Guard companies keep asking us for a patrol robot that does the night round outdoors: it films all round, listens, and lets a visitor call the control room. We're a young company and want the first ten in customers' yards this winter, then 60 a year. A round lasts 8 hours on one charge at an average draw of 180 W. Keep it at 48 V, since the sites already have those chargers. It should also be able to park itself on a charger.

It has to keep up with a walking guard, so at least 1.4 m/s on the level, and manage ramps of 1 in 7 up and down, wet or dry. Paving lips reach 20 mm, and a wheel will get banged off a kerb edge now and then without anything bending. It works in rain and frost. Gates are 750 mm clear, and it must turn round in one sweep between fences 4 m apart. For the van, stay under 1.1 m long, 1.6 m high and 130 kg. The cameras need to be at least 1.2 m up to see over car bonnets. People walk around it, so it must stop before it touches anyone, even if the patrol computer hangs. The insurer wants that to PL d of ISO 13849. If it dies, a guard must be able to push it aside without tools, and one of our technicians must reach the electronics on site without a hoist.

Aim for €20,000 a robot in parts and labour, and €15,000 for all tooling. A small fabrication and machine shop builds it. Its router has only three axes, and its tumbler takes nothing over 300 mm long.

**Design reasoning**

**What the yard does to the robot**

1. **Load cases.** I aim at 100 kg, but check drive and brakes at the 130 kg limit. A ramp of 1 in 7 (8.1 degrees) then pulls with 130 × 9.81 × 0.141 = 180 N. For a kerb I take 2.7 kN at one wheel, about ten times its share of a 113 kg robot (113 × 9.81 / 4 = 277 N). That is an assumption until drop tests.

**Turning between fences without scrubbing**

2. **Steered front wheels, driven rear wheels.** Skid steering needs no linkage, but turning on the spot at 130 kg and a grip of 0.7 takes about 0.7 × 130 × 9.81 × 0.31 m = 277 N m. Over the 480 mm track and a 125 mm wheel radius, that is 72 N m a side. The ramp asks only 11 N m a wheel. With a 620 mm wheelbase and 30 degrees on the inner wheel, the bumper's outer corner sweeps a radius of 1.77 m, which fits the 4 m lane.

3. **One steering servo.** It turns a 62 mm crank and two tie rods. At 130 kg, turning the standing tyres takes about 0.7 × 319 × 0.044 = 9.8 N m each, with half the tyre's width as the lever. That is about 17 N m at the crank straight ahead and 19 at full lock. The servo gives 28, and 50 at peak. The crank runs in its own bush, carried by a bridge level with the rods, so they don't bend the servo's shaft. Two steel sleeves stop it beyond full lock.

**Climbing, and holding on the ramp**

4. **Geared rear drives.** Each motor gives 1.25 N m at 2,400 rpm. Through 20:1 at 94 percent that is a good 23 N m and 1.57 m/s on 250 mm tyres; the reducer is rated at 50 N m. Gearless hub motors would save the reducer, but a brake there would have to give 40 N m for what 2 N m does on the motor shaft. The axle has two 6204 bearings of its own, so the reducer carries no wheel load.

5. **Brakes at the rear only, so far.** Together they hold 80 N m, and the ramp asks for 180 × 0.125 = 23. Grip is the limit: nose down on wet paving I expect about 0.2 g of braking less the slope, so above 7 degrees the robot may only creep at 0.35 m/s. Front brakes would cure that, at the price of two more brakes and their leads; a wet crest makes them necessary all the same, as shown under the brief. A red lever on each drive, reached from under the rear bumper, frees the brake in a quarter turn.

**Kerbs**

6. **Springs at all four wheels.** Four rigid wheels would lift one on uneven paving and shake the cameras. Wishbones in front and trailing arms behind give 20 mm each way. Both work their damper at a ratio of 0.46, so one damper and spring serve all four corners. All four wishbones are alike, and one knuckle, turned over, fits either side.

7. **A triangulated steel frame.** The kerb load lies outside the rails, so the near rail takes 2.7 × 365 / 250 = 3.9 kN. Unpropped, 207 mm ahead of its cross tube, that is 816 N m and 630 MPa in a 25.4 × 2 mm tube of S235, which yields at 235. Flat struts therefore run from the lower cross tubes to the rails, in front and at the rear dampers. A bolted aluminium frame would need no coating, but would put these forces through screws. The trailing arm's tube takes 2.7 kN × 168 mm = 454 N m, or 75 MPa of shear in 31.75 mm bar with a 14 mm bore; its bending and welds come on top, so the arms are S355.

**Stopping short of people**

8. **Radars stop it, bumpers back them up.** From 1.57 m/s a wet stop on the level takes 0.31 m of reaction and 0.64 m of braking. A soft bumper would need at least that 0.64 m of give, which the length limit rules out. A safety radar behind each plastic apron therefore watches 1.8 m ahead. Pressure edges on the bumper bars guard docking at 0.04 m/s. A safety relay, separate from the computer, reads radars, edges, stop button, slope and wheel speeds. It alone feeds the brake coils, and it cuts the drives' torque.

**Eight hours, low down**

9. **Battery between the axles.** 48 V × 35 Ah is 1,680 Wh; the round takes 1,440 and leaves 14 percent. The 17 kg pack lies 137 mm above the ground. It has a heater for frost. Charging comes through a capped socket or through contacts under the rear bumper bracket, both behind diodes, so they are dead until a charger feeds them.

**Seeing over cars**

10. **A fixed turret.** A panning camera needs a drive and a rotating seal. Four fixed wide-angle cameras at 1,336 mm see all round, and a lidar looks out between four posts. The head is aluminium because it must lead the 8 W of cameras and infrared lamps to the air. The call button and microphone sit in its foot; the speaker is on the deck.

**A skin without mould tools**

11. **Formed ASA shells.** Injection tools for skins this size would swallow the tooling budget, and folded metal sheet can't follow the oval body or let the antenna through. The shells are vacuum formed, the two body shells from 6 mm sheet that thins to about 3. Their walls lean so that they leave the tool. The white upper shell laps 18 mm over the black one to shed rain, with foam in the joint.

12. **An upper body that lifts off.** White shell, roof and turret are one hood on four posts. Two captive screws behind the rear service panel hold it. With it off, the electronics box's lid lifts straight out.

**How it is made**

- Frame and arms: sawn tube, laser-cut plate and turned sleeves, welded; arm pivots reamed in line afterwards.
- Hubs, axles and motor parts: turned, since 120 a year needs no castings.
- Wishbones and knuckles: milled aluminium.
- Deck, box and brackets: laser-cut sheet, bent where needed. Long pieces that face hands or the ground get their edges broken on the router.
- Shells: drilled in jigs or routed on the three-axis router; the black one lies strapped in a cradle for its flanks and ends.
- Hub caps, lamps, turret foot and turret cap: printed nylon.
- Bought: wheels, dampers, motor rings, reducers, brakes, servo, battery, drives, radars, lidar and cameras.

**How it goes together**

1. Weld and coat frame and arms; build the drives into the arms.
2. Hang arms, wishbones, dampers and knuckles; fit the steering and set the toe.
3. Fit wheels, battery, radars and bumpers.
4. Lower the deck with fans, fenders and posts; fit the electronics and test with the wheels raised.
5. Fit black shell, hood and panel.

Motor leads have a loop ahead of each gland, which takes up the arm's swing. Deck grommets are slit for leads that already have plugs. Turret leads climb the rear stay and unplug through the service opening. With both shells off, the battery slides out sideways while the robot stands on its wheels.

**Against the brief**

- 8 hours at 180 W, 48 V: capacity met at 180 W by a new, warm pack only, with under 30 W to spare. Once age or frost leaves 80 percent, it holds 1,344 Wh and misses the 1,440, so a larger pack has to be chosen and its room in the tray checked before release. The front brakes still to come have no gearing to keep them small, and draw current all the while they are open, so the draw with them and the new sensors is to be tested, and so is the match of the sites' chargers to a pack that is full at 54.8 V.
- 1.4 m/s: met, 1.57 at rated motor speed.
- Ramps of 1 in 7: torque met; downhill only at a creep, and wet grip to be tested.
- 20 mm lips: clearance met, 43 mm under the frame at full bump; climbing to be tested.
- Kerb knocks: to be tested.
- 750 mm gates: width met, about 663 mm over the arches; getting past the posts with the safety sensors live is open.
- 4 m lane: room met, 3.54 m swept circle; turning that close to a fence with the radars live is open too.
- Length, height: met, 999 and 1,400 mm.
- 130 kg: my tally is about 113 kg without the added sensors, front brakes and larger pack, over my own aim; to be weighed with them.
- Cameras at 1.2 m: met, 1,336 mm.
- Stopping before contact, PL d: missed while docking, when the rear radar is muted and only a touch on the edge stops the robot, at the flanks, which have no safety sensor, and past a wet crest if the computer hangs; otherwise to be tested and assessed. Before release, of the first ten as well, each flank needs safety radars that cover it out to the corners, which swing sideways in a turn, and the tail an outdoor safety laser scanner that stays live at the dock; how the fields let the robot through a 750 mm gate, and round between fences 4 m apart, has to be worked out. Relay, radars and slope sensor are rated PL d, but the wheel encoders are ordinary ones; unless the assessment accepts a comparison of the two rear wheels in the relay, rated ones must replace them. The slope is known only once the robot is on it, so the route must slow it before a crest. If the computer hangs there, a wet stop from full speed on 1 in 7 takes over 2.4 m, more than the radar watches, so the front wheels need brakes on the relay too, with hand releases. Their room beside the knuckles is to be checked, and that a dry stop nose down doesn't tip the robot over.
- Rain and frost: to be tested.
- Pushing by hand: releases need no tools; effort to be tested.
- Electronics without a hoist: to be tested with the hood's real weight. Changing the battery or a drive needs both shells off.
- Calling, self-parking: provided; to be tested.
- Cost and tooling: not costed. Formed shells, the shared damper, wishbone and knuckle, and bought reducers serve them. The price of the sensors, brakes and larger pack that the model still lacks has yet to be set against the €20,000.
- First ten this winter, then 60 a year: not shown. Release waits for the missing sensors, front brakes and larger pack; their delivery times and the shop's hours per robot have to be worked out against both.

design.py (build123d, millimetres) builds the pieces and their assembly, and ends with product, the parts list, where each made piece names the folder of its shop programs. Its other words: bodies: what moves as one, the first standing still; joins: how the copies of a body hold; joints: a tree, each at 0 in the pose drawn; stops: copies that meet at the end of a range; loops: pins that close a linkage; couples: gears, screws, belts and cables; rolls: how it runs on the floor; springs: their two ends; cables: drawn only; order: each copy with the way it comes from, and how far; show: about six seconds of the product at work; along: threaded on before the wire is fixed; bends: pressed aside as the other moves; yearly: how many are made in a year; spec: the ratings, loads, sizes and flows of such a product; drives: what moves each axis; tolerances: datums, sizes and fits that matter, by piece. Part 1 of 5:

FILE: design.py
"""Outdoor security patrol robot: Ackermann front steering, two rear gear drives, four sprung wheels.

The nose points to -x and the robot's left side is -y."""
import functools
import math

from build123d import *


# ---------------------------------------------------------------- main sizes
TYRE_D, TYRE_W = 250, 88
WHEELBASE, TRACK = 620, 480
AXLE_Z = TYRE_D / 2
FRONT_X, REAR_X = -WHEELBASE / 2, WHEELBASE / 2
SIDES = {"left": -1, "right": 1}
LOW = (Align.CENTER, Align.CENTER, Align.MIN)
HIGH = (Align.CENTER, Align.CENTER, Align.MAX)

# ---------------------------------------------------------------- skin
# z, nose, tail, half width, fullness
HULL = [(140, -443, 457, 310, 5.4), (440, -418, 438, 295, 5.3), (740, -370, 399, 256, 4.7), (1040, -299, 328, 180, 3.3)]
TAIL_RAKE = (740, 401, 14.5)  # the white shell's tail runs straight from z, x at this angle, to leave its tool
SHELL_WALL = 3
SILL_Z = 145
SPLIT_Z, SPLIT_SLOPE = 648, 12.5  # the white shell's lower edge at x = 0, and its rise to the tail
SHELL_LAP, SHELL_EDGE = 18, 7  # white laps over black
SHELL_GAPS = (3.5, 3.5, 3.3, 2.2, 0.8)  # hull to white shell, from hem to eaves: the lap takes a black rim up to 5.5 thick
WAIST_FOAM = (10, 30, 2.4)  # the seal between the shells: height, width, and how far the white shell presses it in
WAIST_OPENING = (-335, 350, 190, 90)  # x0, x1, half width, corner cut
NOSE_LEDGES, LEDGE_DRAFT, LEDGE_RISE = [(379, 5), (461, 4)], 2, 76  # height and depth of the two recesses
APRON_LINE = [(125, 301), (190, 308), (235, 324)]  # y, z of the black shell's edge over each apron
ARCH_CUT_Y = 205  # outside this the edge follows the arches
EAVES_Z = 1044
ROOF_PLAN, ROOF_EDGE_Z, ROOF_Z = (-312, 335, 189, 3.3), 1038, 1081
ROOF_CROWN, ROOF_EDGE, ROOF_TUCK = (2400, 850), 8, 10  # radii along and across; edge radius; lean of the rim over 50 mm
FENDER_Z0, FENDER_Z1, FENDER_DRAFT = 132, 344, 3
FRONT_FENDER = (-465, -121, 130)  # x0, x1 at the lower edge, shoulder radius
REAR_FENDER = (169, 469, 115)
FENDER_FLARE = (130, 326, 5.5)  # at x = 130 the arches reach y = 326, and close in by 5.5 degrees to the ends
FENDER_EDGE, FENDER_LIP, FENDER_GAP = 10, 16, 1
FRONT_WINDOW, REAR_WINDOW = (398, 165), (418, 196)  # the chassis passes through: reach in x, half width
DEPTH_WINDOW = (500, 98, 33)  # z, width, height
SERVICE_Z, SERVICE_OPENING, SERVICE_FLAT = 560, (220, 160), 3.5  # a flat in the tail, sunk this far, takes the panel
HOOD_SIDE = [(-398, 543), (-433, 514), (-433, 509), (-429, 482), (-398, 482)]  # x, z
HOOD_TIP, HOOD_ROOT = 194, 172  # widths
BOND_LINE, BOND_PAD, GLASS_PADS = 1, 4, 30  # bead of elastic adhesive; width of the pads that set it, and their spacing
LAMPS = {"front": (447, 213.5, 237), "rear": (437, 309.5, 327)}  # z, and from where to where round the body, in degrees
LAMP_H, LAMP_OUT, LAMP_WALL, TAPE_H, TAPE_T = 14, 6.5, 2, 5, 1.5
BUMPER_Z, BUMPER_L, BUMPER_BAR, EDGE_OUT = 151, 600, 19.05, 8
APRON_RELIEF, BAR_RELIEF = (284, 166), (22, 12)  # the bars give way under the aprons: half width, z; length, depth at their ends

# ---------------------------------------------------------------- turret (z from the eaves)
TURRET_X, TURRET_W, TURRET_CORNER, TURRET_WALL = -150, 98, 5, 3
FOOT_W, FOOT_Z0, FOOT_H, FOOT_DECK = 146, 14, 139, 6
SPIGOT_W, TURRET_BOLTS, TURRET_HOLE = 116, 100, 25
HEAD_H, CAP_T, POST_W, POST_SCREW = 211, 4, 18, 40
CAP_BOLTS, CAP_COLLAR, CAP_TAP, POST_TAP = 84, 6, 8, 15
HEAD_BORE, DUCT_D, DUCT_L, DUCT_BAY = 92, 13, 126, (32, 20)  # the leads' duct opens into a bay: its offset and diameter
WINDOW_CORNER, DOME_SEAT, DOME_BORE, DOME_CHAMFER = 6.5, 2, 30, 0.8
LENS_THREAD, LENS_SEAT, LENS_D, LAMP_RING_T, COLLAR_FOAM = (12, 0.5), 29, 14, 1.6, (19, 8)
INSERT_HOLE, INSERT_L, ROOF_COLLAR_W = 8, 12.7, 138  # M6 heat-set insert, 8.7 over its knurl
LIDAR_D, LIDAR_BANDS, LIDAR_BOLTS, LIDAR_ROOM = 86, (22, 69, 10), 48, 104  # base, window, cap
HEAD_FLOOR, CAMERA_Z, DOME_D = 6, 153, 34
CARRIER_W, CARRIER_H, CARRIER_SCREW, CAMERA_BOLTS = 31.75, 70, 10.5, 36
CARRIER_TAPS = {3: 8, 4: 10}  # thread and its length
BUTTON_Z, BUTTON_W = 78, 46

# ---------------------------------------------------------------- frame
TUBE, TUBE_WALL, TUBE_R = 25.4, 2, 2.5
PLATE, THIN_PLATE, SHEET = 6.35, 4.76, 2.66
DECK_Z = FENDER_Z1
RAIL_X, RAIL_Y, RAIL_Z = (-385, 405), 125, DECK_Z - TUBE / 2
BAY_X, CROSS_L, POST_Y = 103, 510, 238
CROSS_Z = (150, RAIL_Z - TUBE)
STRUT_FOOT, STRUT_LAP, STRUT_RISE = 20, 28, 16  # length on the lower cross tube; length and height on the rail's side
DECK_BOLTS_X, TRAY_BOLTS_Y = (-225, 170, 325), (-165, -55, 55, 165)
TAIL_X, TAIL_HALF, GUSSET_L, BRACKET_BOLTS_Y = 361, 136, 180, (-62, -20, 20, 62)
BRACKET_DEPTH, BRACKET_SOLE, BRACKET_RIMS, BRACKET_ROOT, BUFFER_Y = 89, 23, (9, 14), 75, 150  # sole and rims from the bar's middle
TOW_EYE, DOCK, DOCK_X, DOCK_BOLTS, RADAR_Z = (48, 80, 28), (40, 104, 10), 45, 88, 222  # x, y, diameter; length, width, height
BUFFER_D, BUFFER_H, BUFFER_STUD, RIM_HOLE, RIM_BUSH_BORE = 25, 20, 18, 10, 7
BATTERY, TRAY_T, TRAY_HALF, STRAP_T, STRAP_W, STRAP_BOLT_Y = (176, 390, 175), 2.28, 236, 1.9, 40, 213
PAD_Y, PAD_T, PAD_GAP = 175, 3, 2.5  # rubber on the battery, free and squeezed
TRAY_Z = CROSS_Z[0] - TUBE / 2

# ---------------------------------------------------------------- suspension and steering
KINGPIN_Y, BALL_Z, PIVOT_Y = 200, 45, 60
FRONT_PIN_L, REAR_PIN_L, PIN_D, BUSH_D, BUSH_L, BUSH_FLANGE = 100, 120, 12, 14, 11, 1
PIVOT_PLAY = 0.8  # along the pin, between welded plates
WISHBONE_W, ARM_TUBE_L = (pin - 2 * (PLATE + BUSH_FLANGE) - PIVOT_PLAY for pin in (FRONT_PIN_L, REAR_PIN_L))
WISHBONE_L, WISHBONE_T, WISHBONE_GAP = KINGPIN_Y - PIVOT_Y, 22, 56
DAMPER_Y, DAMPER_L, DAMPER_EYE, DAMPER_STROKE = RAIL_Y, 190, 25, 9.4
SPRING_SEAT, SPRING_L, SPRING_D, SPRING_WIRE, SPRING_COILS, SPRING_FREE = 36, 100, 45, 6, 6, 112
WISHBONE_SWING, ARM_SWING = 8.2, 6.8  # 20 mm at the wheel
ARM_PIVOT, ARM_DAMPER = (142, 150), (220, 105)  # x, z
ARM_T, ARM_OUT, ARM_TUBE_Y = 9.53, 188, 145
ARM_TUBE_D, ARM_ROOT_R, LUG_R = 31.75, 23, 16
LEVER_WAIST = (57, 28, 40)  # from the pivot, width, radius
ARM_IN = ARM_OUT - ARM_T
KNUCKLE_W, BOSS_H, STEER_ARM, STEER_ARM_T, ACKERMANN = 26, 3, 74, 12, 14
CRANK_X, CRANK_R, CRANK_SPREAD, CRANK_T, CRANK_HUB = -177, 62, 14, 20, 32
BALL_SEAT, KNUCKLE_TAP, TIE_TAP, STUB_TAP = {8: 12, 10: 14}, 22, 20, 17  # seats of the balls; thread lengths
SPHERICAL = (10, 22, 12, 7, 18)  # bore, outside, ball width, ring width, ball: ISO 12240-1 series G, size 10
EYE_D, EYE_T, EYE_THROAT, EYE_STEP, SAFETY_WASHER = 36, 11, 19, 24, (24, 4)  # the wishbone's eye; the washer is wider than the bearing
EYE_SEAT = SPHERICAL[1] - 0.03  # 22 R6: the ring, 22 0/-0.009, is pressed in
LOCK = 30
ROD_ENDS = {8: (12, 9, 24, 15.88, 42, 25)}  # ball width, eye width, head, ball, length, thread
JAM_NUT_AT = 26  # from the ball to the face that a rod end is locked against
TIE_Z = AXLE_Z - STEER_ARM_T / 2 - BOSS_H - ROD_ENDS[8][0] / 2
STEER_PLATE_Z = CROSS_Z[0] + TUBE / 2
SERVO_PILOT, SERVO_PCD, SERVO_SHAFT = 50, 70, 14  # 60 mm servo face
READER_X, READER_BOLTS = 38, 28
STOP_R, STOP_ANGLE, STOP_D, STOP_L = 46, 110, 15, 46  # the crank meets them 3 degrees beyond full lock
JOURNAL_D, JOURNAL_L, CRANK_KEY, BRIDGE_T, BRIDGE_BORE = 25, 14, 28, 9.53, 28  # the crank's own bearing, level with the tie rods
BUMP_RUBBER = (26, 60, 17)  # diameter, z on the damper's rod, height: it takes the last 9 mm of the wheel's travel

# ---------------------------------------------------------------- hubs and drives (distances from the robot's middle plane)
WHEEL_PCD, WHEEL_PILOT, WHEEL_FACE, HUB_FLANGE, HUB_FLANGE_T = 70, 40, 262, 88, 10
RIM_D, RIM_DISC, CAP_D, CAP_H, CAP_SCREW = 152, 4, 118, 22, 48
BEARING, BEARING_GAP = (20, 47, 14), 8  # 6204-2RS
BEARING_PACK = 2 * BEARING[2] + BEARING_GAP
FRONT_BEARING, REAR_BEARING, COLLAR_D = 220, 203, 26
CIRCLIP_T, CIRCLIP_GROOVE = 1.75, (49.5, 1.85)  # DIN 472
DRIVE_D, REDUCER_L, REDUCER_RATIO, MOTOR_L, MOTOR_PCD, SHIELD_T = 92, 60, 20, 50, 78, 12
MOTOR_AT = ARM_IN - REDUCER_L - MOTOR_L
STACK_Z, MAGNET_OUT = 13, 2
NOSE_BEARING_Z, TAIL_BEARING_Z, WAVE_H, MOTOR_GLAND_Z = 38, -5, 1.4, 10
BRAKE_D, BRAKE_L, BRAKE_PCD, COVER_L, COVER_BORE, COVER_GLAND_Z = 76, 32, 66, 60, 88, -50.5
AXLE_KEY, GLAND_THREAD, BRAKE_TAP, COVER_TAP, COVER_FLOOR, ROTOR_FLANGE = (20, 6, 20), (12, 1.5), 9.2, 5.5, 2.5, 43
MOTOR_CLOCK, RELEASE_Z, RELEASE_D, RELEASE_CAM = 45, -31, 10, (14, 16)  # glands up and forward, the brake's release down and aft
RELEASE_SQUARE, RELEASE_TURN, RELEASE_LUG = (7, 6), 90, (20, 30)  # across and deep; brake on to brake off; diameter and angle
RELEASE_SEAT, RELEASE_WASHER = 16, (4.5, 7, 1)  # from the cam's face to the sealing washer under the lever's screw
RING_LEAD_IN = (20, 1.6)  # angle and length, at the mouth of each bore that an O-ring enters (ISO 3601-2)
SPOT_FACE, GLAND_WASHER = (18, 1.2), (1.5, 1.25)  # diameter, depth; rubber, free and squeezed
THROAT = {"hub": 34, "housing": 41, "shield": 23, "motor": 27}  # the bores inside the bearings' shoulders
AXLE_KEYS, AXLE_THREAD = (168, 249), 23  # middles of the keys in the reducer and in the hub

# ---------------------------------------------------------------- cage and electrics
DECK_TOP = DECK_Z + THIN_PLATE
DECK_GAP, SEAL_FOAM = 5, (10, 20, 2.4)  # from the shell's inside; the foam's height, its width, and how far the shell presses it in
FENDER_BOLT_Y, FENDER_BOLT_GAP = 225, 36
CAGE_X, CAGE_Y, PROFILE, PROFILE_LIP = 190, 90, 30, 2.1
TOP_PLATE_Z = EAVES_Z - SHELL_WALL - THIN_PLATE
CROWN_BOLTS = [(x, y) for x in (-120, 10, 140) for y in (-95, 95)]
ROOF_BOSS_X, ROOF_BOSS_BOLTS, ANTENNA_X = 175, 36, -25
STAY_W, STAY_FLANGE, STAY_FOOT, STAY_BOLT_Y = 146, 42, 14, 40
BRACE_W, BRACE_TAB, BRACE_FOOT = 30, 13, (20, 55)  # the front stays: width, tab to each side of its screw, weld above the hood's screws
ANCHOR, RETAINER_HOLE, RETAINER_H, POST_PIN, POST_HOLE = (210, 36), 10, 4, (8, 16, 14), 6.2  # pin: diameter, length, offset
CLIP_LEG, CLIP_DROPS = 3, (90, 280)
WAIST_BAR_X, WAIST_BAR_L, WAIST_BAR_LEG = CAGE_X + PROFILE / 2, 486, 42
WAIST_BOLT_OUT, WAIST_BOLT_Y, WAIST_SLOT_DOWN = 25, (-230, -207, 207, 230), 26
BOX_W, BOX_H, BOX_FLANGE, MOUNT_H, MOUNT_SPACING = 296, 96, 22, 15, (256, 156)
BOX_Z = DECK_TOP + MOUNT_H
LID_BOLT, LID_FOAM, LID_GAP, LID_SPACER_D = (161, 110), 8, 5, 8  # the foam is squeezed to the spacers' height
ENTRY_D, ENTRY_Z, ENTRY_PITCH = 72, 48, 14
STANDOFF_D, STANDOFF_L, BOARD_T, BOARD_EDGE = 4.2, 12, 1.6, 5
BOARDS = {"Power board": (55, 0, 110, 140), "Control board": (-72, 0, 90, 110)}  # x, y in the box; length, width
UNITS = {"Servo drive": (112, 75, 34), "Router": (110, 75, 32), "Computer": (170, 120, 55), "Converter": (80, 50, 30),
         "Safety relay": (180, 60, 40), "Contactor": (46, 42, 58), "Brake chopper": (130, 60, 40), "Charge guard": (80, 50, 30),
         "Safety radar": (90, 44, 25), "Tilt sensor": (50, 40, 25)}
PLUGS = {  # x, y on the board
    "Power board": {"battery": (-20, -8), "contactor": (-2, 56), "left drive": (42, -45), "right drive": (42, 45),
                    "steering drive": (42, 22), "chopper": (42, -1), "24 V converter": (-36, -55), "12 V converter": (-16, -55)},
    "Control board": {"12 V": (0, -47), "safety relay": (0, 47), "left fan": (-36, -36), "front left lamp": (-36, -24),
                      "router": (-36, -10), "computer": (-36, 6), "steering CAN": (-36, 22), "front right lamp": (-36, 36),
                      "rear left lamp": (36, -30), "rear CAN": (36, -12), "rear right lamp": (36, 12), "right fan": (36, 30)},
}
UNIT_EAR, UNIT_BASE, SOCKET_Z, SOCKET_OUT, SOCKET_PITCH = 10, 3, 22, 5, 23
BATTERY_SOCKET, BATTERY_DATA, BATTERY_GRIP = (65, 90, 14), (36, 60), (-54, 120)  # x, z, length; x, z; x, z
RELAY_SOCKETS = (19, 28, 9, 2)  # pitches and counts on its top
DECK_UNITS = {"Safety relay": (280, -177), "Charge guard": (290, 177), "Brake chopper": (-305, -50), "Tilt sensor": (120, -205)}
DRIVE_AT = {"left": (335, -62), "right": (335, 62), "steering": (-330, 62)}
LID_UNITS = {"Computer": (0, 0), "Router": (0, 110)}
SPEAKER_AT, SPEAKER_HOLE, SPEAKER_BOLTS = (-185, -197), 66, 64
CONVERTER_AT, CONTACTOR_AT = {24: (-56, -108), 12: (58, -108)}, [(70, 108), (-20, 108)]
BOX_UNITS = [*((f"Converter {volts} V", at) for volts, at in CONVERTER_AT.items()), *(("Contactor", at) for at in CONTACTOR_AT)]
FAN_Y, FAN_W, FAN_T, FAN_BOLTS, FILTER_T = 215, 80, 25, 71.5, 6
DECK_HOLES = {"left drive": (226, -62), "right drive": (226, 62), "steering": (-222, 58), "load": (BATTERY_SOCKET[0], -243),
              "charge": (BATTERY_SOCKET[0], 243), "nose": (-380, 0), "tail": (392, 0)}
BUSH_HOLE, BUSH_LANES, TURRET_BUSH_HOLE, TURRET_BUSH_BORE = 30, (13, 9.4), 24, 22  # circle and bore of three membranes
PANEL, PANEL_T, PANEL_BOLTS = (270, 206), 1.9, (246, 184)
GASKET_T, GASKET_GAP = 3, 2  # foam, free and squeezed
VENT_Y, VENT_SLOT, VENT_PITCH, VENT_COUNT = -45, (54, 5), (66, 12), (3, 4)
PANEL_CONTROLS = {"Stop button": (0, 35, 47), "Isolator": (-76, 35, 63), "Charge socket": (76, 35, 44),
                  "Reset button": (41, 60, 35)}  # x, y, depth behind the panel's face
CONTROL_D, CONTROL_PITCH, CONTROL_NECK = 22, 1.5, 13

PITCH = {3: 0.5, 4: 0.7, 5: 0.8, 6: 1, 8: 1.25, 10: 1.5, 12: 1.75}
CLEAR = {3: 3.4, 4: 4.5, 5: 5.5, 6: 6.6, 8: 9, 10: 10.5}
WASHER_T = {4: 0.8, 5: 1, 6: 1.6}
KEY_AF = {3: 2.5, 4: 3, 5: 4, 6: 5, 8: 6, 10: 8}
CLINCH = {4: (5.4, 7.9, 2), 5: (6.4, 8.7, 2), 6: (8.7, 11, 4)}  # hole, body, height
RIVET_HOLE, SLEEVE_D = 7, 12.7


# ================================================================ catalogue units
FRAMELESS_MOTOR_OD = 70  # stator's outer diameter
FRAMELESS_MOTOR_STACK = 18  # length of the lamination stack
FRAMELESS_MOTOR_LEN = 28  # stator's length over both end windings
FRAMELESS_MOTOR_GAP_D = 51  # stator's inner diameter
FRAMELESS_MOTOR_GAP = 0.6  # air gap between rotor and stator
FRAMELESS_MOTOR_BORE = 40  # rotor's bore
FRAMELESS_MOTOR_RIM = 2  # bare rim on the stack's end faces, outside the windings
FRAMELESS_MOTOR_SLOTS = 18  # stator slots
FRAMELESS_MOTOR_POLES = 20  # rotor poles


def make_frameless_motor_stack():
    with BuildPart() as stack:
        with Locations((0, 0, FRAMELESS_MOTOR_STACK / 2)):
            Cylinder(FRAMELESS_MOTOR_OD / 2, FRAMELESS_MOTOR_STACK)
            Cylinder(FRAMELESS_MOTOR_GAP_D / 2, FRAMELESS_MOTOR_STACK, mode=Mode.SUBTRACT)
        with Locations((0, 0, FRAMELESS_MOTOR_STACK / 2)):
            with PolarLocations(FRAMELESS_MOTOR_GAP_D / 2, FRAMELESS_MOTOR_SLOTS):
                Box(2.4, 1.2, FRAMELESS_MOTOR_STACK, mode=Mode.SUBTRACT)  # slot mouths between the teeth
    return stack.part


def make_frameless_motor_windings():
    tall = (FRAMELESS_MOTOR_LEN - FRAMELESS_MOTOR_STACK) / 2
    outer, inner = FRAMELESS_MOTOR_OD / 2 - FRAMELESS_MOTOR_RIM, FRAMELESS_MOTOR_GAP_D / 2 + 1.3
    with BuildPart() as windings:
        for z in (-tall / 2, FRAMELESS_MOTOR_STACK + tall / 2):
            with Locations((0, 0, z)):
                Cylinder(outer, tall)
                Cylinder(inner, tall, mode=Mode.SUBTRACT)
        ends = windings.edges().filter_by(GeomType.CIRCLE).group_by(Axis.Z)
        chamfer(ends[0] + ends[-1], tall * 0.3)
        for z in (-tall, FRAMELESS_MOTOR_STACK + tall):
            with Locations((0, 0, z)):
                with PolarLocations((outer + inner) / 2, FRAMELESS_MOTOR_SLOTS):
                    Box(outer - inner + 2, 0.5 + FRAMELESS_MOTOR_OD / 150, tall * 1.5, mode=Mode.SUBTRACT)  # between the coils
    return windings.part


def make_frameless_motor_rotor():
    outer = FRAMELESS_MOTOR_GAP_D / 2 - FRAMELESS_MOTOR_GAP
    with BuildPart() as rotor:
        with Locations((0, 0, FRAMELESS_MOTOR_STACK / 2)):
            Cylinder(outer, FRAMELESS_MOTOR_STACK + 4)  # the magnets stand 2 mm out at each end
            Cylinder(FRAMELESS_MOTOR_BORE / 2, FRAMELESS_MOTOR_STACK + 4, mode=Mode.SUBTRACT)
            with PolarLocations(outer, FRAMELESS_MOTOR_POLES):
                Box((outer - FRAMELESS_MOTOR_BORE / 2) * 1.1, 0.5, FRAMELESS_MOTOR_STACK + 4, mode=Mode.SUBTRACT)  # between the magnets
    return rotor.part


EMERGENCY_STOP_D = 22  # threaded body in the hole
EMERGENCY_STOP_COLLAR = 29.5  # collar diameter
EMERGENCY_STOP_COLLAR_H = 11  # collar height
EMERGENCY_STOP_HEAD = 40  # mushroom head diameter
EMERGENCY_STOP_HEAD_H = 19  # head height
EMERGENCY_STOP_RISE = 39  # head's top above the panel, without a key
EMERGENCY_STOP_TRAVEL = 5  # travel to the latch
EMERGENCY_STOP_KEY_D = 0  # lock barrel in the head, 0 for twist release
EMERGENCY_STOP_PANEL = 2  # panel thickness that it is drawn for
EMERGENCY_STOP_MAX_PANEL = 5  # thickest panel
EMERGENCY_STOP_NUT = 29  # fixing ring diameter
EMERGENCY_STOP_NUT_H = 6  # fixing ring height
EMERGENCY_STOP_DEEP = 47  # depth behind the panel's front, without solder tabs
EMERGENCY_STOP_BLOCK_W = 10  # width of one contact block
EMERGENCY_STOP_BLOCK_L = 38  # length of the contact blocks
EMERGENCY_STOP_BLOCKS = 2  # contact blocks side by side
EMERGENCY_STOP_SCREW = 5.5  # head of a terminal screw, turned from behind (0: solder tabs)
EMERGENCY_STOP_TERM_W = 0  # solder tab's width (0: screw terminals)
EMERGENCY_STOP_TERM_T = 0  # solder tab's thickness
EMERGENCY_STOP_TERM_L = 0  # solder tab's length


def make_emergency_stop_body():
    with BuildPart() as body:
        Cylinder(EMERGENCY_STOP_COLLAR / 2, EMERGENCY_STOP_COLLAR_H, align=(Align.CENTER, Align.CENTER, Align.MIN))
        fillet(body.edges().group_by(Axis.Z)[-1], 1.2)
        Cylinder(EMERGENCY_STOP_D / 2, EMERGENCY_STOP_MAX_PANEL + EMERGENCY_STOP_NUT_H + 2, rotation=(180, 0, 0),
                 align=(Align.CENTER, Align.CENTER, Align.MIN))
        with Locations((0, 0, EMERGENCY_STOP_COLLAR_H)):
            Cylinder(0.41 * EMERGENCY_STOP_D + 0.15, 2 * EMERGENCY_STOP_TRAVEL + 2, mode=Mode.SUBTRACT)  # the head's stem slides here
    return body.part


def make_emergency_stop_head():
    with BuildPart() as head:
        with Locations((0, 0, EMERGENCY_STOP_RISE - EMERGENCY_STOP_HEAD_H / 2)):
            Cylinder(EMERGENCY_STOP_HEAD / 2, EMERGENCY_STOP_HEAD_H)
        fillet(head.edges().group_by(Axis.Z)[-1], 0.5 * EMERGENCY_STOP_HEAD_H)
        fillet(head.edges().group_by(Axis.Z)[0], 1.5)
        with Locations((0, 0, EMERGENCY_STOP_COLLAR_H - 0.8)):
            Cylinder(0.41 * EMERGENCY_STOP_D, EMERGENCY_STOP_RISE - EMERGENCY_STOP_COLLAR_H - 2, align=(Align.CENTER, Align.CENTER, Align.MIN))
        if EMERGENCY_STOP_KEY_D:
            with Locations((0, 0, EMERGENCY_STOP_RISE - 1)):
                Cylinder(EMERGENCY_STOP_KEY_D / 2, 5, align=(Align.CENTER, Align.CENTER, Align.MIN))
            with Locations((0, 0, EMERGENCY_STOP_RISE + 4)):
                Box(2, 0.55 * EMERGENCY_STOP_KEY_D, 6, mode=Mode.SUBTRACT)  # keyway
        else:
            with BuildSketch(Plane.XY.offset(EMERGENCY_STOP_RISE)):  # arrows that show the way to turn
                for a in (0, 120, 240):
                    SlotArc(CenterArc((0, 0), 0.19 * EMERGENCY_STOP_HEAD, a, 60), 0.035 * EMERGENCY_STOP_HEAD)
                    with Locations(Location((0.19 * EMERGENCY_STOP_HEAD * math.cos(math.radians(a)),
                                             0.19 * EMERGENCY_STOP_HEAD * math.sin(math.radians(a)), 0), (0, 0, a + 30))):
                        RegularPolygon(0.07 * EMERGENCY_STOP_HEAD, 3)
            extrude(amount=-0.7, mode=Mode.SUBTRACT)
    return head.part


def make_emergency_stop_nut():
    with BuildPart() as nut:
        with Locations((0, 0, -EMERGENCY_STOP_PANEL - EMERGENCY_STOP_NUT_H / 2)):
            Cylinder(EMERGENCY_STOP_NUT / 2, EMERGENCY_STOP_NUT_H)
            with PolarLocations(EMERGENCY_STOP_NUT / 2, 12):
                Cylinder(0.05 * EMERGENCY_STOP_NUT, EMERGENCY_STOP_NUT_H, mode=Mode.SUBTRACT)
            Cylinder(EMERGENCY_STOP_D / 2, EMERGENCY_STOP_NUT_H, mode=Mode.SUBTRACT)
    return nut.part


def make_emergency_stop_contacts():
    top = -EMERGENCY_STOP_MAX_PANEL - EMERGENCY_STOP_NUT_H - 2
    with BuildPart() as contacts:
        with Locations((0, 0, top - 3)):
            Box(EMERGENCY_STOP_COLLAR, EMERGENCY_STOP_COLLAR, 6)  # coupling on the body's end
        fillet(contacts.edges().filter_by(Axis.Z), 2)
        with Locations((0, 0, (top - 6 - EMERGENCY_STOP_DEEP) / 2)):
            with GridLocations(EMERGENCY_STOP_BLOCK_W, 0, EMERGENCY_STOP_BLOCKS, 1):
                Box(EMERGENCY_STOP_BLOCK_W - 0.3, EMERGENCY_STOP_BLOCK_L, EMERGENCY_STOP_DEEP + top - 6)
        if EMERGENCY_STOP_SCREW:
            with GridLocations(EMERGENCY_STOP_BLOCK_W, EMERGENCY_STOP_BLOCK_L, EMERGENCY_STOP_BLOCKS, 2):
                with Locations((0, 0, 8 - EMERGENCY_STOP_DEEP)):
                    Box(4.5, 12, 4.5, mode=Mode.SUBTRACT)  # the wire goes in at the block's end
            with GridLocations(EMERGENCY_STOP_BLOCK_W, EMERGENCY_STOP_BLOCK_L - 10, EMERGENCY_STOP_BLOCKS, 2):
                with Locations((0, 0, -EMERGENCY_STOP_DEEP)):
                    Cylinder(EMERGENCY_STOP_SCREW / 2 + 0.5, 6, mode=Mode.SUBTRACT)
                with Locations((0, 0, 2.2 - EMERGENCY_STOP_DEEP)):
                    Cylinder(EMERGENCY_STOP_SCREW / 2, 2.4)  # terminal screw, sunk
                with Locations((0, 0, 1 - EMERGENCY_STOP_DEEP)):
                    Box(EMERGENCY_STOP_SCREW, 1, 1.6, mode=Mode.SUBTRACT)
        else:
            with Locations((0, 0, -EMERGENCY_STOP_DEEP - EMERGENCY_STOP_TERM_L / 2)):
                with GridLocations(EMERGENCY_STOP_BLOCK_W, EMERGENCY_STOP_BLOCK_L - 1.6 * EMERGENCY_STOP_TERM_W, EMERGENCY_STOP_BLOCKS, 2):
                    Box(EMERGENCY_STOP_TERM_W, EMERGENCY_STOP_TERM_T, EMERGENCY_STOP_TERM_L)
    return contacts.part


RIVET_NUT_D = 5  # thread
RIVET_NUT_BODY = 6.9  # body diameter
RIVET_NUT_HEAD = 10  # head diameter
RIVET_NUT_HT = 1  # head thickness
RIVET_NUT_L = 15  # whole length before setting
RIVET_NUT_TL = 5.5  # threaded length, at the far end
RIVET_NUT_NECK = 5.6  # bore of the thin-walled neck


def make_rivet_nut_nut():
    with BuildPart() as nut:
        Cylinder(RIVET_NUT_HEAD / 2, RIVET_NUT_HT, align=(Align.CENTER, Align.CENTER, Align.MIN))
        Cylinder(RIVET_NUT_BODY / 2, RIVET_NUT_L - RIVET_NUT_HT, align=(Align.CENTER, Align.CENTER, Align.MAX))
        chamfer(nut.faces().sort_by(Axis.Z)[0].edges(), 0.4)
        with Locations((0, 0, (RIVET_NUT_HT - RIVET_NUT_L) / 2 - 0.3)):
            with PolarLocations(RIVET_NUT_BODY / 2, 24):  # straight knurl
                Box(0.3, 0.06 * RIVET_NUT_BODY, RIVET_NUT_L - RIVET_NUT_HT - 0.6, mode=Mode.SUBTRACT)
        Cylinder(RIVET_NUT_D / 2, 3 * RIVET_NUT_L, mode=Mode.SUBTRACT)
        with Locations((0, 0, RIVET_NUT_HT - RIVET_NUT_L + RIVET_NUT_TL)):  # the neck that folds
            Cylinder(RIVET_NUT_NECK / 2, RIVET_NUT_L, align=(Align.CENTER, Align.CENTER, Align.MIN), mode=Mode.SUBTRACT)
    return nut.part


P_CLIP_NYLON_D = 22  # diameter of the cable or bundle that it holds
P_CLIP_NYLON_W = 12  # width of the band
P_CLIP_NYLON_T = 1.4  # thickness of the band
P_CLIP_NYLON_BEND = 1  # inner radius of the upper leg's bend
P_CLIP_NYLON_HOLE = 5.3  # screw hole
P_CLIP_NYLON_HX = 19.0  # from the cable's axis to the screw
P_CLIP_NYLON_END = 25.0  # from the cable's axis to the legs' end


def make_p_clip_nylon_band():
    # to the middle of the band: the loop, the upper leg's bend
    r, b = P_CLIP_NYLON_D / 2 + P_CLIP_NYLON_T / 2, P_CLIP_NYLON_BEND + P_CLIP_NYLON_T / 2
    zl, zu = r + P_CLIP_NYLON_T / 2, 1.5 * P_CLIP_NYLON_T + 0.2
    fall = math.asin((zl - zu - b) / (r + b))
    xb = (r + b) * math.cos(fall)
    deg = math.degrees(fall)
    with BuildPart() as band:
        with BuildLine(Plane.XZ) as path:
            Line((P_CLIP_NYLON_END, P_CLIP_NYLON_T / 2), (0, P_CLIP_NYLON_T / 2))
            CenterArc((0, zl), r, -90, -270 - deg)
            CenterArc((xb, zu + b), b, 180 - deg, 90 + deg)
            Line((xb, zu), (P_CLIP_NYLON_END, zu))
        with BuildSketch(Plane(origin=(P_CLIP_NYLON_END, 0, P_CLIP_NYLON_T / 2), x_dir=(0, 1, 0), z_dir=(-1, 0, 0))):
            Rectangle(P_CLIP_NYLON_W, P_CLIP_NYLON_T)
        sweep(path=path.line)
        with Locations((P_CLIP_NYLON_HX, 0)):
            Cylinder(P_CLIP_NYLON_HOLE / 2, 10, mode=Mode.SUBTRACT)
        fillet(band.edges().filter_by(Axis.Z).group_by(Axis.X)[-1], 0.4 * P_CLIP_NYLON_W)  # the legs' rounded ends
    return band.part


# ================================================================ features
def tan(degrees):
    return math.tan(math.radians(degrees))


def polar(radius, degrees):
    return radius * math.cos(math.radians(degrees)), radius * math.sin(math.radians(degrees))


def circle_of(diameter, count, start=45):
    return [polar(diameter / 2, start + 360 * k / count) for k in range(count)]


def corners(length, width=None):
    return [(i * length / 2, j * (width or length) / 2) for i in (-1, 1) for j in (-1, 1)]


def frame_at(origin, z_dir=(0, 0, 1), x_dir=None):
    """A place with its z along z_dir."""
    z = Vector(z_dir).normalized()
    return Plane(origin, x_dir=x_dir or ((0, 0, 1) if abs(z.Z) < 0.5 else (1, 0, 0) if abs(z.X) < 1e-6 else (z.Z, 0, -z.X)), z_dir=z).location


def half_section(*points):
    """The section of a round piece through (diameter, z) or (diameter, z, chamfer), to be revolved about z."""
    at, outline = [Vector(p[0] / 2, p[1]) for p in points], []
    for k, point in enumerate(points):
        beside = (at[k - 1], at[(k + 1) % len(at)])
        outline += [at[k] + (other - at[k]).normalized() * point[2] for other in beside] if len(point) > 2 else [at[k]]
    with BuildSketch(Plane.XZ) as sketch:
        Polygon(*((p.X, p.Y) for p in outline), align=None)
    return sketch.sketch


def sleeve(bore, outside, length, edge=0.3, z=0.0):
    return half_section((bore, z, edge), (outside, z, edge), (outside, z + length, edge), (bore, z + length, edge))


def bent_section(points, thickness, plane=Plane.XZ, radius=None):
    """The section of bent sheet whose right-hand face runs through the points; inside radii are one thickness, or as given."""
    at = [Vector(*p) for p in points]
    lefts = [Vector(a.Y - b.Y, b.X - a.X).normalized() for a, b in zip(at, at[1:])]
    pairs = list(zip([lefts[0], *lefts], [*lefts, lefts[-1]]))
    other = [p + (a + b) * (thickness / (1 + a.dot(b))) for p, (a, b) in zip(at, pairs)]
    with BuildSketch() as sketch:
        Polygon(*((p.X, p.Y) for p in at + other[::-1]), align=None)
        for k in range(1, len(at) - 1):
            inside, outside = (other[k], at[k]) if pairs[k][0].cross(pairs[k][1]).Z > 0 else (at[k], other[k])
            fillet(sketch.vertices().sort_by_distance(inside)[0], radius or thickness)
            fillet(sketch.vertices().sort_by_distance(outside)[0], (radius or thickness) + thickness)
    return plane * sketch.sketch


def holes(diameter, places, z, depth):
    """Holes that go down from height z at (x, y), or down from a Location."""
    with Locations(*(p * Pos(0, 0, z) if isinstance(p, Location) else (*p, z) for p in places)):
        Cylinder(diameter / 2, depth, align=HIGH, mode=Mode.SUBTRACT)


def core_of(size):
    return round(size - PITCH[size] + 0.01, 1)


def blind_taps(size, places, z, length):
    """Tapped holes whose core runs two pitches further."""
    holes(size, places, z, length)
    holes(core_of(size), places, z, length + 2 * PITCH[size])


def keyseat(diameter, width, length, z):
    """A sunk seat for a round-ended key on the +x side of a shaft (DIN 6885)."""
    with BuildSketch(Plane.YZ.offset(key_floor(diameter, width))) as seat:
        with Locations((0, z)):
            SlotOverall(length + 0.1, width, rotation=90)
    extrude(seat.sketch, amount=width, mode=Mode.SUBTRACT)


def key_floor(diameter, width):
    return diameter / 2 - {3: 1.8, 5: 3, 6: 3.5}[width]


def key_roof(diameter, width):
    return key_floor(diameter, width) + width + 0.3


def keyway(diameter, width, z0, z1):
    with Locations((0, 0, z0)):
        Box(key_roof(diameter, width), width + 0.02, z1 - z0, align=(Align.MIN, Align.CENTER, Align.MIN), mode=Mode.SUBTRACT)


def shelled(outer, room):
    """The skin between two bodies that stand on one plane."""
    feet = [body.faces().sort_by(Axis.Z)[0] for body in (outer, room)]
    walls = [face for body, foot in zip((outer, room), feet) for face in body.faces() if not face.is_same(foot)]
    return Solid(Shell([*walls, Face(feet[0].outer_wire(), [feet[1].outer_wire()])])).fix()


# ================================================================ skin
def hull_row(z, raked=False):
    """Nose, tail, half width and fullness at height z, on the cubic through the rows."""
    weights = [math.prod((z - other[0]) / (row[0] - other[0]) for other in HULL if other is not row) for row in HULL]
    nose, tail, half, n = (sum(w * row[i] for w, row in zip(weights, HULL)) for i in range(1, 5))
    return nose, TAIL_RAKE[1] - (z - TAIL_RAKE[0]) * tan(TAIL_RAKE[2]) if raked else tail, half, n


def oval_point(row, turn):
    nose, tail, half, n = row
    c, s = math.cos(turn), math.sin(turn)
    reach = (abs(c) ** n + abs(s) ** n) ** (-1 / n)
    return Vector((tail if c > 0 else -nose) * c * reach, half * s * reach)


def hull_point(z, turn, out=0.0, raked=False):
    """The point at height z that lies `out` outside the hull, measured square to it."""
    row = hull_row(z, raked)
    here, along = oval_point(row, turn), oval_point(row, turn + 0.001) - oval_point(row, turn - 0.001)
    normal = Vector(along.Y, -along.X).normalized()
    lean = (oval_point(hull_row(z + 1, raked), turn) - here).dot(normal)
    return here + normal * out * math.hypot(1, lean) + Vector(0, 0, z)


def hull_x(z, y, end):
    """Where the nose (end -1) or the tail (end 1) lies at that height and offset."""
    nose, tail, half, n = hull_row(z)
    return (tail if end > 0 else nose) * (1 - (abs(y) / half) ** n) ** (1 / n)


def oval(point):
    """A closed curve through 40 points round the body."""
    return Wire([Edge.make_spline([point(math.tau * k / 40) for k in range(40)], periodic=True, parameters=list(range(41)))])


@functools.cache
def hull(out, z0, z1, raked=False, gaps=(0,) * 5):
    return Solid.make_loft([oval(lambda t: hull_point(z0 + (z1 - z0) * k / 4, t, out + gap, raked)) for k, gap in enumerate(gaps)])


SPLIT = Plane(Location((0, 0, SPLIT_Z), (0, -SPLIT_SLOPE, 0)))
WAIST = SPLIT.offset(SHELL_LAP)
SERVICE = Plane((hull_x(SERVICE_Z, 0, 1), 0, SERVICE_Z), x_dir=(0, 1, 0),
                z_dir=(2, 0, hull_x(SERVICE_Z - 1, 0, 1) - hull_x(SERVICE_Z + 1, 0, 1))).offset(-SERVICE_FLAT)


def waist_bar_place(end):
    """The outer corner of the bar on the front (end -1) or rear posts, under the black shell's flange; x points away from the posts."""
    x = end * WAIST_BAR_X
    return Pos(x, 0, SPLIT_Z + (SHELL_LAP - SHELL_WALL) * math.hypot(1, tan(SPLIT_SLOPE)) + x * tan(SPLIT_SLOPE)) * Rot(0, 0, 90 - 90 * end)


def waist_bolt(end, y):
    return Rot(0, -end * SPLIT_SLOPE, 0) * Pos(WAIST_BOLT_OUT, y, 0)


def lamp_point(end, side, along, out):
    """A point `out` from the shell on a lamp's middle line; along runs from 0 to 1."""
    z, start, stop = LAMPS[end]
    return hull_point(z, -side * math.radians(start + (stop - start) * along), out)


def lamp_feed(end, side):
    """Where a lamp's lead passes the shell, with z pointing out."""
    return Plane(lamp_point(end, side, 0.5, 0), z_dir=lamp_point(end, side, 0.5, 1) - lamp_point(end, side, 0.5, 0)).location


def fender_bolts(fender):
    return [((fender[0] + fender[1]) / 2 + x, y) for x, y in corners(FENDER_BOLT_GAP, 2 * FENDER_BOLT_Y)]


def turret_bolts():
    return [(TURRET_X + x, y) for x, y in corners(TURRET_BOLTS)]


def roof_bolts():
    return [(ROOF_BOSS_X, side * ROOF_BOSS_BOLTS / 2) for side in SIDES.values()]


def crown_holes(cable_hole):
    """Diameter and places of the holes that the white shell and the top plate share."""
    return [(CLEAR[6], turret_bolts() + roof_bolts()), (cable_hole, [(TURRET_X, 0)])]


def opening(x0, x1, half, radius):
    with BuildSketch() as sketch:
        with Locations(((x0 + x1) / 2, 0)):
            RectangleRounded(x1 - x0, 2 * half, radius)
    return sketch.sketch


def waist_opening():
    x0, x1, half, cut = WAIST_OPENING
    with BuildSketch() as sketch:
        with Locations(((x0 + x1) / 2, 0)):
            Rectangle(x1 - x0, 2 * half)
        chamfer(sketch.vertices(), cut)
        fillet(sketch.vertices(), 3.5)
    return sketch.sketch


def apron_cut():
    """What is routed from the nose and the tail to clear the aprons, in y and z."""
    half = APRON_LINE[-1][0]
    with BuildSketch() as sketch:
        Polygon((-half, 100), (half, 100), *APRON_LINE[::-1], *((-y, z) for y, z in APRON_LINE), align=None)
        fillet(sketch.vertices().filter_by(lambda v: abs(v.X) < half - 1), 150)
        fillet(sketch.vertices().filter_by(lambda v: abs(v.X) > half - 1), 4)
    return sketch.sketch


def nose_ledges(inset):
    """The two recesses of the nose, in x and z."""
    with BuildSketch(Plane.XZ) as sketch:
        for z, depth in NOSE_LEDGES:
            x, foot = hull_x(z, 0, -1) + depth + inset, z - inset * tan(22)
            Polygon((x - 20, foot - 20), (x, foot), (x + LEDGE_RISE * tan(LEDGE_DRAFT), foot + LEDGE_RISE), (x - 20, foot + LEDGE_RISE),
                    align=None)
    return sketch.sketch


@functools.cache
def lower_body(inset, z0=SILL_Z, ease=0.0):
    """The black body as a solid, or the room inside it; ease takes a little more off its edges, for the forming tool."""
    with BuildPart() as body:
        add(hull(-inset, z0, 790))
        split(bisect_by=WAIST.offset(-inset), keep=Keep.BOTTOM)
        fillet(body.faces().filter_by(GeomType.PLANE).sort_by(Axis.Z)[-1].edges(), SHELL_EDGE - inset + ease)
        with Locations(SERVICE.offset(-inset)):
            Box(420, 350, 20, align=LOW, mode=Mode.SUBTRACT)
        extrude(nose_ledges(inset).moved(Pos(0, 0, -ease)), amount=260, both=True, mode=Mode.SUBTRACT)
    return body.part


def arch(fender, out=0.0, z0=FENDER_Z0):
    """The side outline of a fender, grown by `out`, in x and z."""
    x0, x1, radius = fender
    lean = lambda z: (z - FENDER_Z0) * tan(FENDER_DRAFT) - out
    top = FENDER_Z1 + out
    with BuildSketch() as sketch:
        Polygon((x0 + lean(z0), z0), (x1 - lean(z0), z0), (x1 - lean(top), top), (x0 + lean(top), top), align=None)
        fillet(sketch.vertices().group_by(Axis.Y)[-1], radius + out)
    return sketch.sketch


def fender_body(fender, inset, z0=FENDER_Z0):
    end = math.copysign(1, fender[0])
    x, y, close = FENDER_FLARE
    with BuildPart() as body:
        with BuildSketch(Plane.XZ):
            add(arch(fender, -inset, z0))
        extrude(amount=y + 20, both=True)
        for side in SIDES.values():
            flank = Plane((end * x, side * y, (FENDER_Z0 + FENDER_Z1) / 2), z_dir=(end * tan(close), side, tan(FENDER_DRAFT)))
            split(bisect_by=flank.offset(-inset), keep=Keep.BOTTOM)
        fillet([e for e in body.edges() if abs(e.center().Y) > 200 and e.center().Z > z0 + 1], FENDER_EDGE - inset)
    return body.part


def fender_window(fender, window):
    return opening(*sorted((0, math.copysign(window[0], fender[0]))), window[1], 20)


def fender_holes(fender):
    """Diameter and places, with z pointing out."""
    return [(CLEAR[6], [Pos(*p, FENDER_Z1) for p in fender_bolts(fender)])]


def apron_relief():
    """Where the bumper bar passes under the apron, in y and z."""
    half, top = APRON_RELIEF
    with BuildSketch() as sketch:
        with Locations((0, top)):
            RectangleRounded(2 * half, 80, 10, align=(Align.CENTER, Align.MAX))
    return sketch.sketch


def fender_skin(fender, window):
    """Apron, both arches and their liner in one trough."""
    with BuildPart() as part:
        add(shelled(fender_body(fender, 0), fender_body(fender, SHELL_WALL)))
        for side in SIDES.values():
            with BuildSketch(Plane.XZ.offset(side * 260)):
                add(arch(fender, -FENDER_LIP, FENDER_Z0 - 10))
            extrude(amount=side * 100, mode=Mode.SUBTRACT)
        with BuildSketch():
            add(fender_window(fender, window))
        extrude(amount=400, mode=Mode.SUBTRACT)
        with BuildSketch(Plane.YZ.offset(max(fender[:2], key=abs))):
            add(apron_relief())
        extrude(amount=10, both=True, mode=Mode.SUBTRACT)
        for diameter, places in fender_holes(fender):
            holes(diameter, places, 2, 8)
    return part.part


def make_front_fender():
    return fender_skin(FRONT_FENDER, FRONT_WINDOW)


def make_rear_fender():
    return fender_skin(REAR_FENDER, REAR_WINDOW)


def end_window(z, width, height):
    with BuildSketch() as sketch:
        with Locations((0, z)):
            RectangleRounded(width, height, 4)
    return sketch.sketch


PANEL_SCREWS = [(i * PANEL_BOLTS[0] / 2, j * PANEL_BOLTS[1] / 2) for i in (-1, 0, 1) for j in (-1, 0, 1) if i or j]


def lower_shell_holes():
    """Diameter and places, with z pointing out of the outer face."""
    return [(CLEAR[6], [waist_bar_place(end) * waist_bolt(end, y) * Pos(0, 0, SHELL_WALL) for end in (-1, 1) for y in WAIST_BOLT_Y]),
            (RIVET_HOLE, [SERVICE.location * Pos(*p) for p in PANEL_SCREWS]),
            (6, [lamp_feed(end, side) for end in LAMPS for side in SIDES.values()])]

def make_lower_shell():
    with BuildPart() as part:
        add(shelled(lower_body(0), lower_body(SHELL_WALL)))
        with BuildSketch(Plane.XY.offset(SPLIT_Z - 100)):
            add(waist_opening())
        extrude(amount=250, mode=Mode.SUBTRACT)
        for side in SIDES.values():
            with BuildSketch(Plane.XZ.offset(side * ARCH_CUT_Y)):
                add([arch(fender, FENDER_GAP, FENDER_Z0 - 10) for fender in (FRONT_FENDER, REAR_FENDER)])
            extrude(amount=side * 150, mode=Mode.SUBTRACT)
        for end, window in ((-1, DEPTH_WINDOW), (1, (SERVICE_Z, *SERVICE_OPENING))):
            with BuildSketch(Plane.YZ.offset(end * 350)):
                add([apron_cut(), end_window(*window)])
            extrude(amount=end * 150, mode=Mode.SUBTRACT)
        for diameter, places in lower_shell_holes():
            holes(diameter, places, 2, 8)
    return part.part


def upper_body(inset, below=0.0):
    """The white body as a solid, or the room inside it, standing on the plane of the split."""
    with BuildPart() as body:
        add(hull(SHELL_WALL - inset, 500, EAVES_Z - inset, True, SHELL_GAPS).moved(SPLIT.location.inverse()))
        fillet(body.faces().filter_by(GeomType.PLANE).sort_by(Axis.Z)[-1].edges(), SHELL_EDGE - inset)
        split(bisect_by=Plane.XY.offset(-below), keep=Keep.TOP)
    return body.part


def waist_outline(inside):
    """The white shell's section over the black shell's flange, at the top of the seal and that far within its wall."""
    top = WAIST.offset(WAIST_FOAM[0])

    def point(turn):
        at = top.origin
        for _ in range(6):  # the height depends on x
            at = hull_point(top.origin.Z + (at.X - top.origin.X) * tan(SPLIT_SLOPE), turn, SHELL_GAPS[0] - inside, raked=True)
        return Vector(*tuple(top.to_local_coords(at))[:2])

    return Face(oval(point))


def make_waist_seal():
    """Bonded on the black shell's flange, whose upstand it is. The white shell wedges down on its free rim, which gives as a lip
    over the rounded edge: that shuts the lap against spray and insects, and leaves the fans' air only the vent over the drives."""
    height, width, squeeze = WAIST_FOAM
    with BuildPart() as part:
        extrude(waist_outline(-squeeze) - waist_outline(width - squeeze), amount=height, dir=(0, 0, 1))
        holes(15, [WAIST.location.inverse() * p for p in lower_shell_holes()[0][1]], height, height)  # clear of the shell's screws
    return part.part


def upper_shell_holes():
    rows = [*crown_holes(TURRET_HOLE), (CLEAR[6], CROWN_BOLTS), (12, [(ANTENNA_X, 0)])]
    return [(diameter, [SPLIT.location.inverse() * Pos(*p, EAVES_Z) for p in places]) for diameter, places in rows]


def make_upper_shell():
    with BuildPart() as part:
        add(shelled(upper_body(0), upper_body(SHELL_WALL)))
        for diameter, places in upper_shell_holes():
            holes(diameter, places, 2, 8)
    return part.part


@functools.cache
def roof_crown(inset):
    """All that lies under the roof's top surface."""
    along, across = ROOF_CROWN
    with BuildPart() as crown:
        for x in range(-360, 361, 60):
            top = ROOF_Z - inset - x * x / (2 * along)
            with BuildSketch(Plane.YZ.offset(x)):
                with BuildLine():
                    bow = Spline(*((y, top - y * y / (2 * across)) for y in range(-210, 211, 35)))
                    Polyline(bow @ 1, (210, top - 90), (-210, top - 90), bow @ 0)
                make_face()
        loft()
    return crown.part


def roof_body(inset, below=0.0):
    nose, tail, half, n = ROOF_PLAN
    rim = lambda rise, by: oval(lambda t: oval_point((nose + by, tail - by, half - by, n), t) + Vector(0, 0, ROOF_EDGE_Z + rise))
    with BuildPart() as body:
        add(Solid.make_loft([rim(rise, 0.92 * inset + ROOF_TUCK * rise / 50) for rise in (-below, 50)]))
        add(roof_crown(inset), mode=Mode.INTERSECT)
        fillet(body.faces().sort_by(Axis.Z)[-1].edges(), ROOF_EDGE - inset)
    return body.part


def roof_opening():
    half = SPIGOT_W / 2 + 1
    return opening(TURRET_X - half, TURRET_X + half, half, 6)


def make_roof():
    with BuildPart() as part:
        add(shelled(roof_body(0), roof_body(SHELL_WALL)))
        extrude(Plane.XY.offset(EAVES_Z) * roof_opening(), amount=60, mode=Mode.SUBTRACT)
    return part.part


def make_roof_boss():
    with BuildPart() as part:
        with BuildSketch():
            SlotOverall(ROOF_BOSS_BOLTS + 30, 30, rotation=90)
        extrude(amount=40)
        add(roof_crown(SHELL_WALL).moved(Pos(-ROOF_BOSS_X, 0, -EAVES_Z)), mode=Mode.INTERSECT)
        holes(INSERT_HOLE, [frame_at((0, y, 0), (0, 0, -1)) for _, y in roof_bolts()], 0, INSERT_L + 2)
    return part.part


def make_roof_collar():
    """Stands on the white shell round the turret's spigot, and holds the roof up against the turret's foot."""
    with BuildPart() as part:
        with BuildSketch():
            RectangleRounded(ROOF_COLLAR_W, ROOF_COLLAR_W, 12)
            add(roof_opening().moved(Pos(-TURRET_X, 0)), mode=Mode.SUBTRACT)
        extrude(amount=40)
        add(roof_crown(SHELL_WALL).moved(Pos(-TURRET_X, 0, -EAVES_Z)), mode=Mode.INTERSECT)
    return part.part


DEPTH_CAMERA, GLASS_T = (25, 90, 25), 1.1
DEPTH_CAMERA_AT = Pos(-425, 0, DEPTH_WINDOW[0])  # the middle of its front
GLASS_AT = DEPTH_CAMERA_AT * Pos(-GLASS_T - 0.4, 0)


def make_nose_hood():
    """The glass lies on four pads, in a bead of MS polymer on primer, which takes up the nylon's growth."""
    (root_x, root_z), (tip_x, tip_z), _, _, (_, sole) = HOOD_SIDE
    z, width, height = DEPTH_WINDOW
    with BuildPart() as part:
        with BuildSketch(Plane.XZ):
            Polygon(*HOOD_SIDE, align=None)
        extrude(amount=HOOD_TIP / 2, both=True)
        with BuildSketch(Plane.YZ.offset(root_x)):
            Polygon(*((side * w / 2, h) for side in (1, -1) for w, h in ((HOOD_TIP, sole), (HOOD_TIP, tip_z), (HOOD_ROOT, root_z))[::side]),
                    align=None)
        extrude(amount=tip_x - root_x, mode=Mode.INTERSECT)
        add(lower_body(-0.1), mode=Mode.SUBTRACT)
        extrude(Plane.YZ.offset(root_x) * end_window(z, width - 1, height - 1), amount=-20)  # collar through the shell
        extrude(Plane.YZ.offset(root_x) * end_window(z, DEPTH_CAMERA[1] + 0.6, DEPTH_CAMERA[2] + 0.6), amount=GLASS_AT.position.X - root_x,
                mode=Mode.SUBTRACT)
        with BuildSketch(Plane.YZ.offset(GLASS_AT.position.X)):  # rebate for the bead
            add(end_window(z, DEPTH_CAMERA[1] + 0.6, DEPTH_CAMERA[2] + 0.6))
            with Locations((0, z)), GridLocations(GLASS_PADS, 1, 2, 1):
                Rectangle(BOND_PAD, height, mode=Mode.SUBTRACT)
        extrude(amount=-BOND_LINE, mode=Mode.SUBTRACT)
        extrude(Plane.YZ.offset(root_x) * end_window(z - 1, 80, 18), amount=tip_x - root_x, mode=Mode.SUBTRACT)
        holes(CLEAR[3], hood_screws(), 0, 8)
    return part.part


def hood_screws():
    return [frame_at((DEPTH_CAMERA_AT.position.X + 5, y, HOOD_SIDE[-1][1]), (0, 0, -1)) for y in (-22, 22)]


def lamp_band(end, side, inner, outer, half, short):
    """A band round the corner between two offsets from the shell, `short` degrees short of each end."""
    z, start, stop = LAMPS[end]
    turns = [-side * math.radians(start + short + (stop - start - 2 * short) * k / 8) for k in range(9)]
    wires = []
    for height in (z - half, z + half):
        a, b = ([hull_point(height, t, out) for t in turns] for out in (inner, outer))
        wires.append(Wire([Edge.make_spline(a), Edge.make_line(a[-1], b[-1]), Edge.make_spline(b[::-1]), Edge.make_line(b[0], a[0])]))
    return Solid.make_loft(wires, ruled=True).moved(Pos(0, 0, LAMP_H / 2 - z))


def lamp_diffuser(end, side):
    with BuildPart() as part:
        add(lamp_band(end, side, 0.15, LAMP_OUT, LAMP_H / 2, 0))
        add(lamp_band(end, side, -1, LAMP_OUT - LAMP_WALL, TAPE_H / 2 + 0.4, 0.6), mode=Mode.SUBTRACT)
    return part.part


def make_front_left_lamp():
    return lamp_diffuser("front", -1)


def make_front_right_lamp():
    return lamp_diffuser("front", 1)


def make_rear_left_lamp():
    return lamp_diffuser("rear", -1)


def make_rear_right_lamp():
    return lamp_diffuser("rear", 1)


def make_led_tape(end, side):
    with BuildPart() as part:
        add(lamp_band(end, side, 0.1, TAPE_T, TAPE_H / 2, 0.9))
    return part.part


# ================================================================ turret
def foot_face(end, z, inset=0.0):
    """A place on the foot's sloping front (end -1) or back, with z pointing out."""
    lean = (FOOT_W - TURRET_W) / 2 / (FOOT_H - FOOT_Z0)
    return Plane((end * (FOOT_W / 2 - lean * (z - FOOT_Z0)), 0, z), x_dir=(0, 1, 0), z_dir=(end, 0, lean)).offset(-inset).location


POST_SCREWS, DUCT_AT = corners(2 * POST_SCREW)[:3], corners(2 * POST_SCREW)[3]  # the fourth post carries the camera leads


def make_turret_foot():
    with BuildPart() as part:
        for z, width in ((FOOT_Z0, FOOT_W), (FOOT_H, TURRET_W)):
            with BuildSketch(Plane.XY.offset(z)):
                RectangleRounded(width, width, TURRET_CORNER)
        loft()
        add(roof_crown(-0.4).moved(Pos(-TURRET_X, 0, -EAVES_Z)), mode=Mode.SUBTRACT)
        with BuildSketch():
            RectangleRounded(SPIGOT_W, SPIGOT_W, 7)
        extrude(amount=45)
        room = SPIGOT_W - 2 * TURRET_WALL
        for z, width in ((0, room), (40, room), (50, 124), (FOOT_H - FOOT_DECK, TURRET_W - 4.6)):
            with BuildSketch(Plane.XY.offset(z)):
                RectangleRounded(width, width, 3)
        loft(ruled=True, mode=Mode.SUBTRACT)
        with Locations(*corners(TURRET_BOLTS)):
            Cylinder(7.5, 20, align=LOW)
        holes(INSERT_HOLE, [frame_at((*p, 0), (0, 0, -1)) for p in corners(TURRET_BOLTS)], 0, INSERT_L + 2)
        holes(CLEAR[6], POST_SCREWS, FOOT_H, FOOT_DECK)
        holes(CLEAR[4], corners(LIDAR_BOLTS), FOOT_H, FOOT_DECK)
        holes(DUCT_D, [DUCT_AT], FOOT_H, FOOT_DECK)
        holes(20, [(0, 0)], FOOT_H, FOOT_DECK)
        holes(CONTROL_D + 0.3, [foot_face(-1, BUTTON_Z)], 1, 6)
        holes(10.1, [foot_face(1, BUTTON_Z)], 1, 6)  # microphone
    return part.part


def turret_faces(radius, z):
    return [frame_at((*polar(radius, a), z), (*polar(1, a), 0)) for a in (0, 90, 180, 270)]


CARRIER_SCREWS = corners(2 * CARRIER_SCREW)[::3]
POST_FEET, DUCT_FOOT = [frame_at((*p, 0), (0, 0, -1)) for p in POST_SCREWS], frame_at((*DUCT_AT, 0), (0, 0, -1))
LIDAR_BORE = LIDAR_D + 4


def lidar_window():
    """The lidar looks out between four posts; across a face and in z."""
    with BuildSketch() as sketch:
        with Locations((0, LIDAR_ROOM)):
            RectangleRounded(TURRET_W - 2 * POST_W, LIDAR_ROOM + 15, WINDOW_CORNER, align=(Align.CENTER, Align.MAX))
    return sketch.sketch
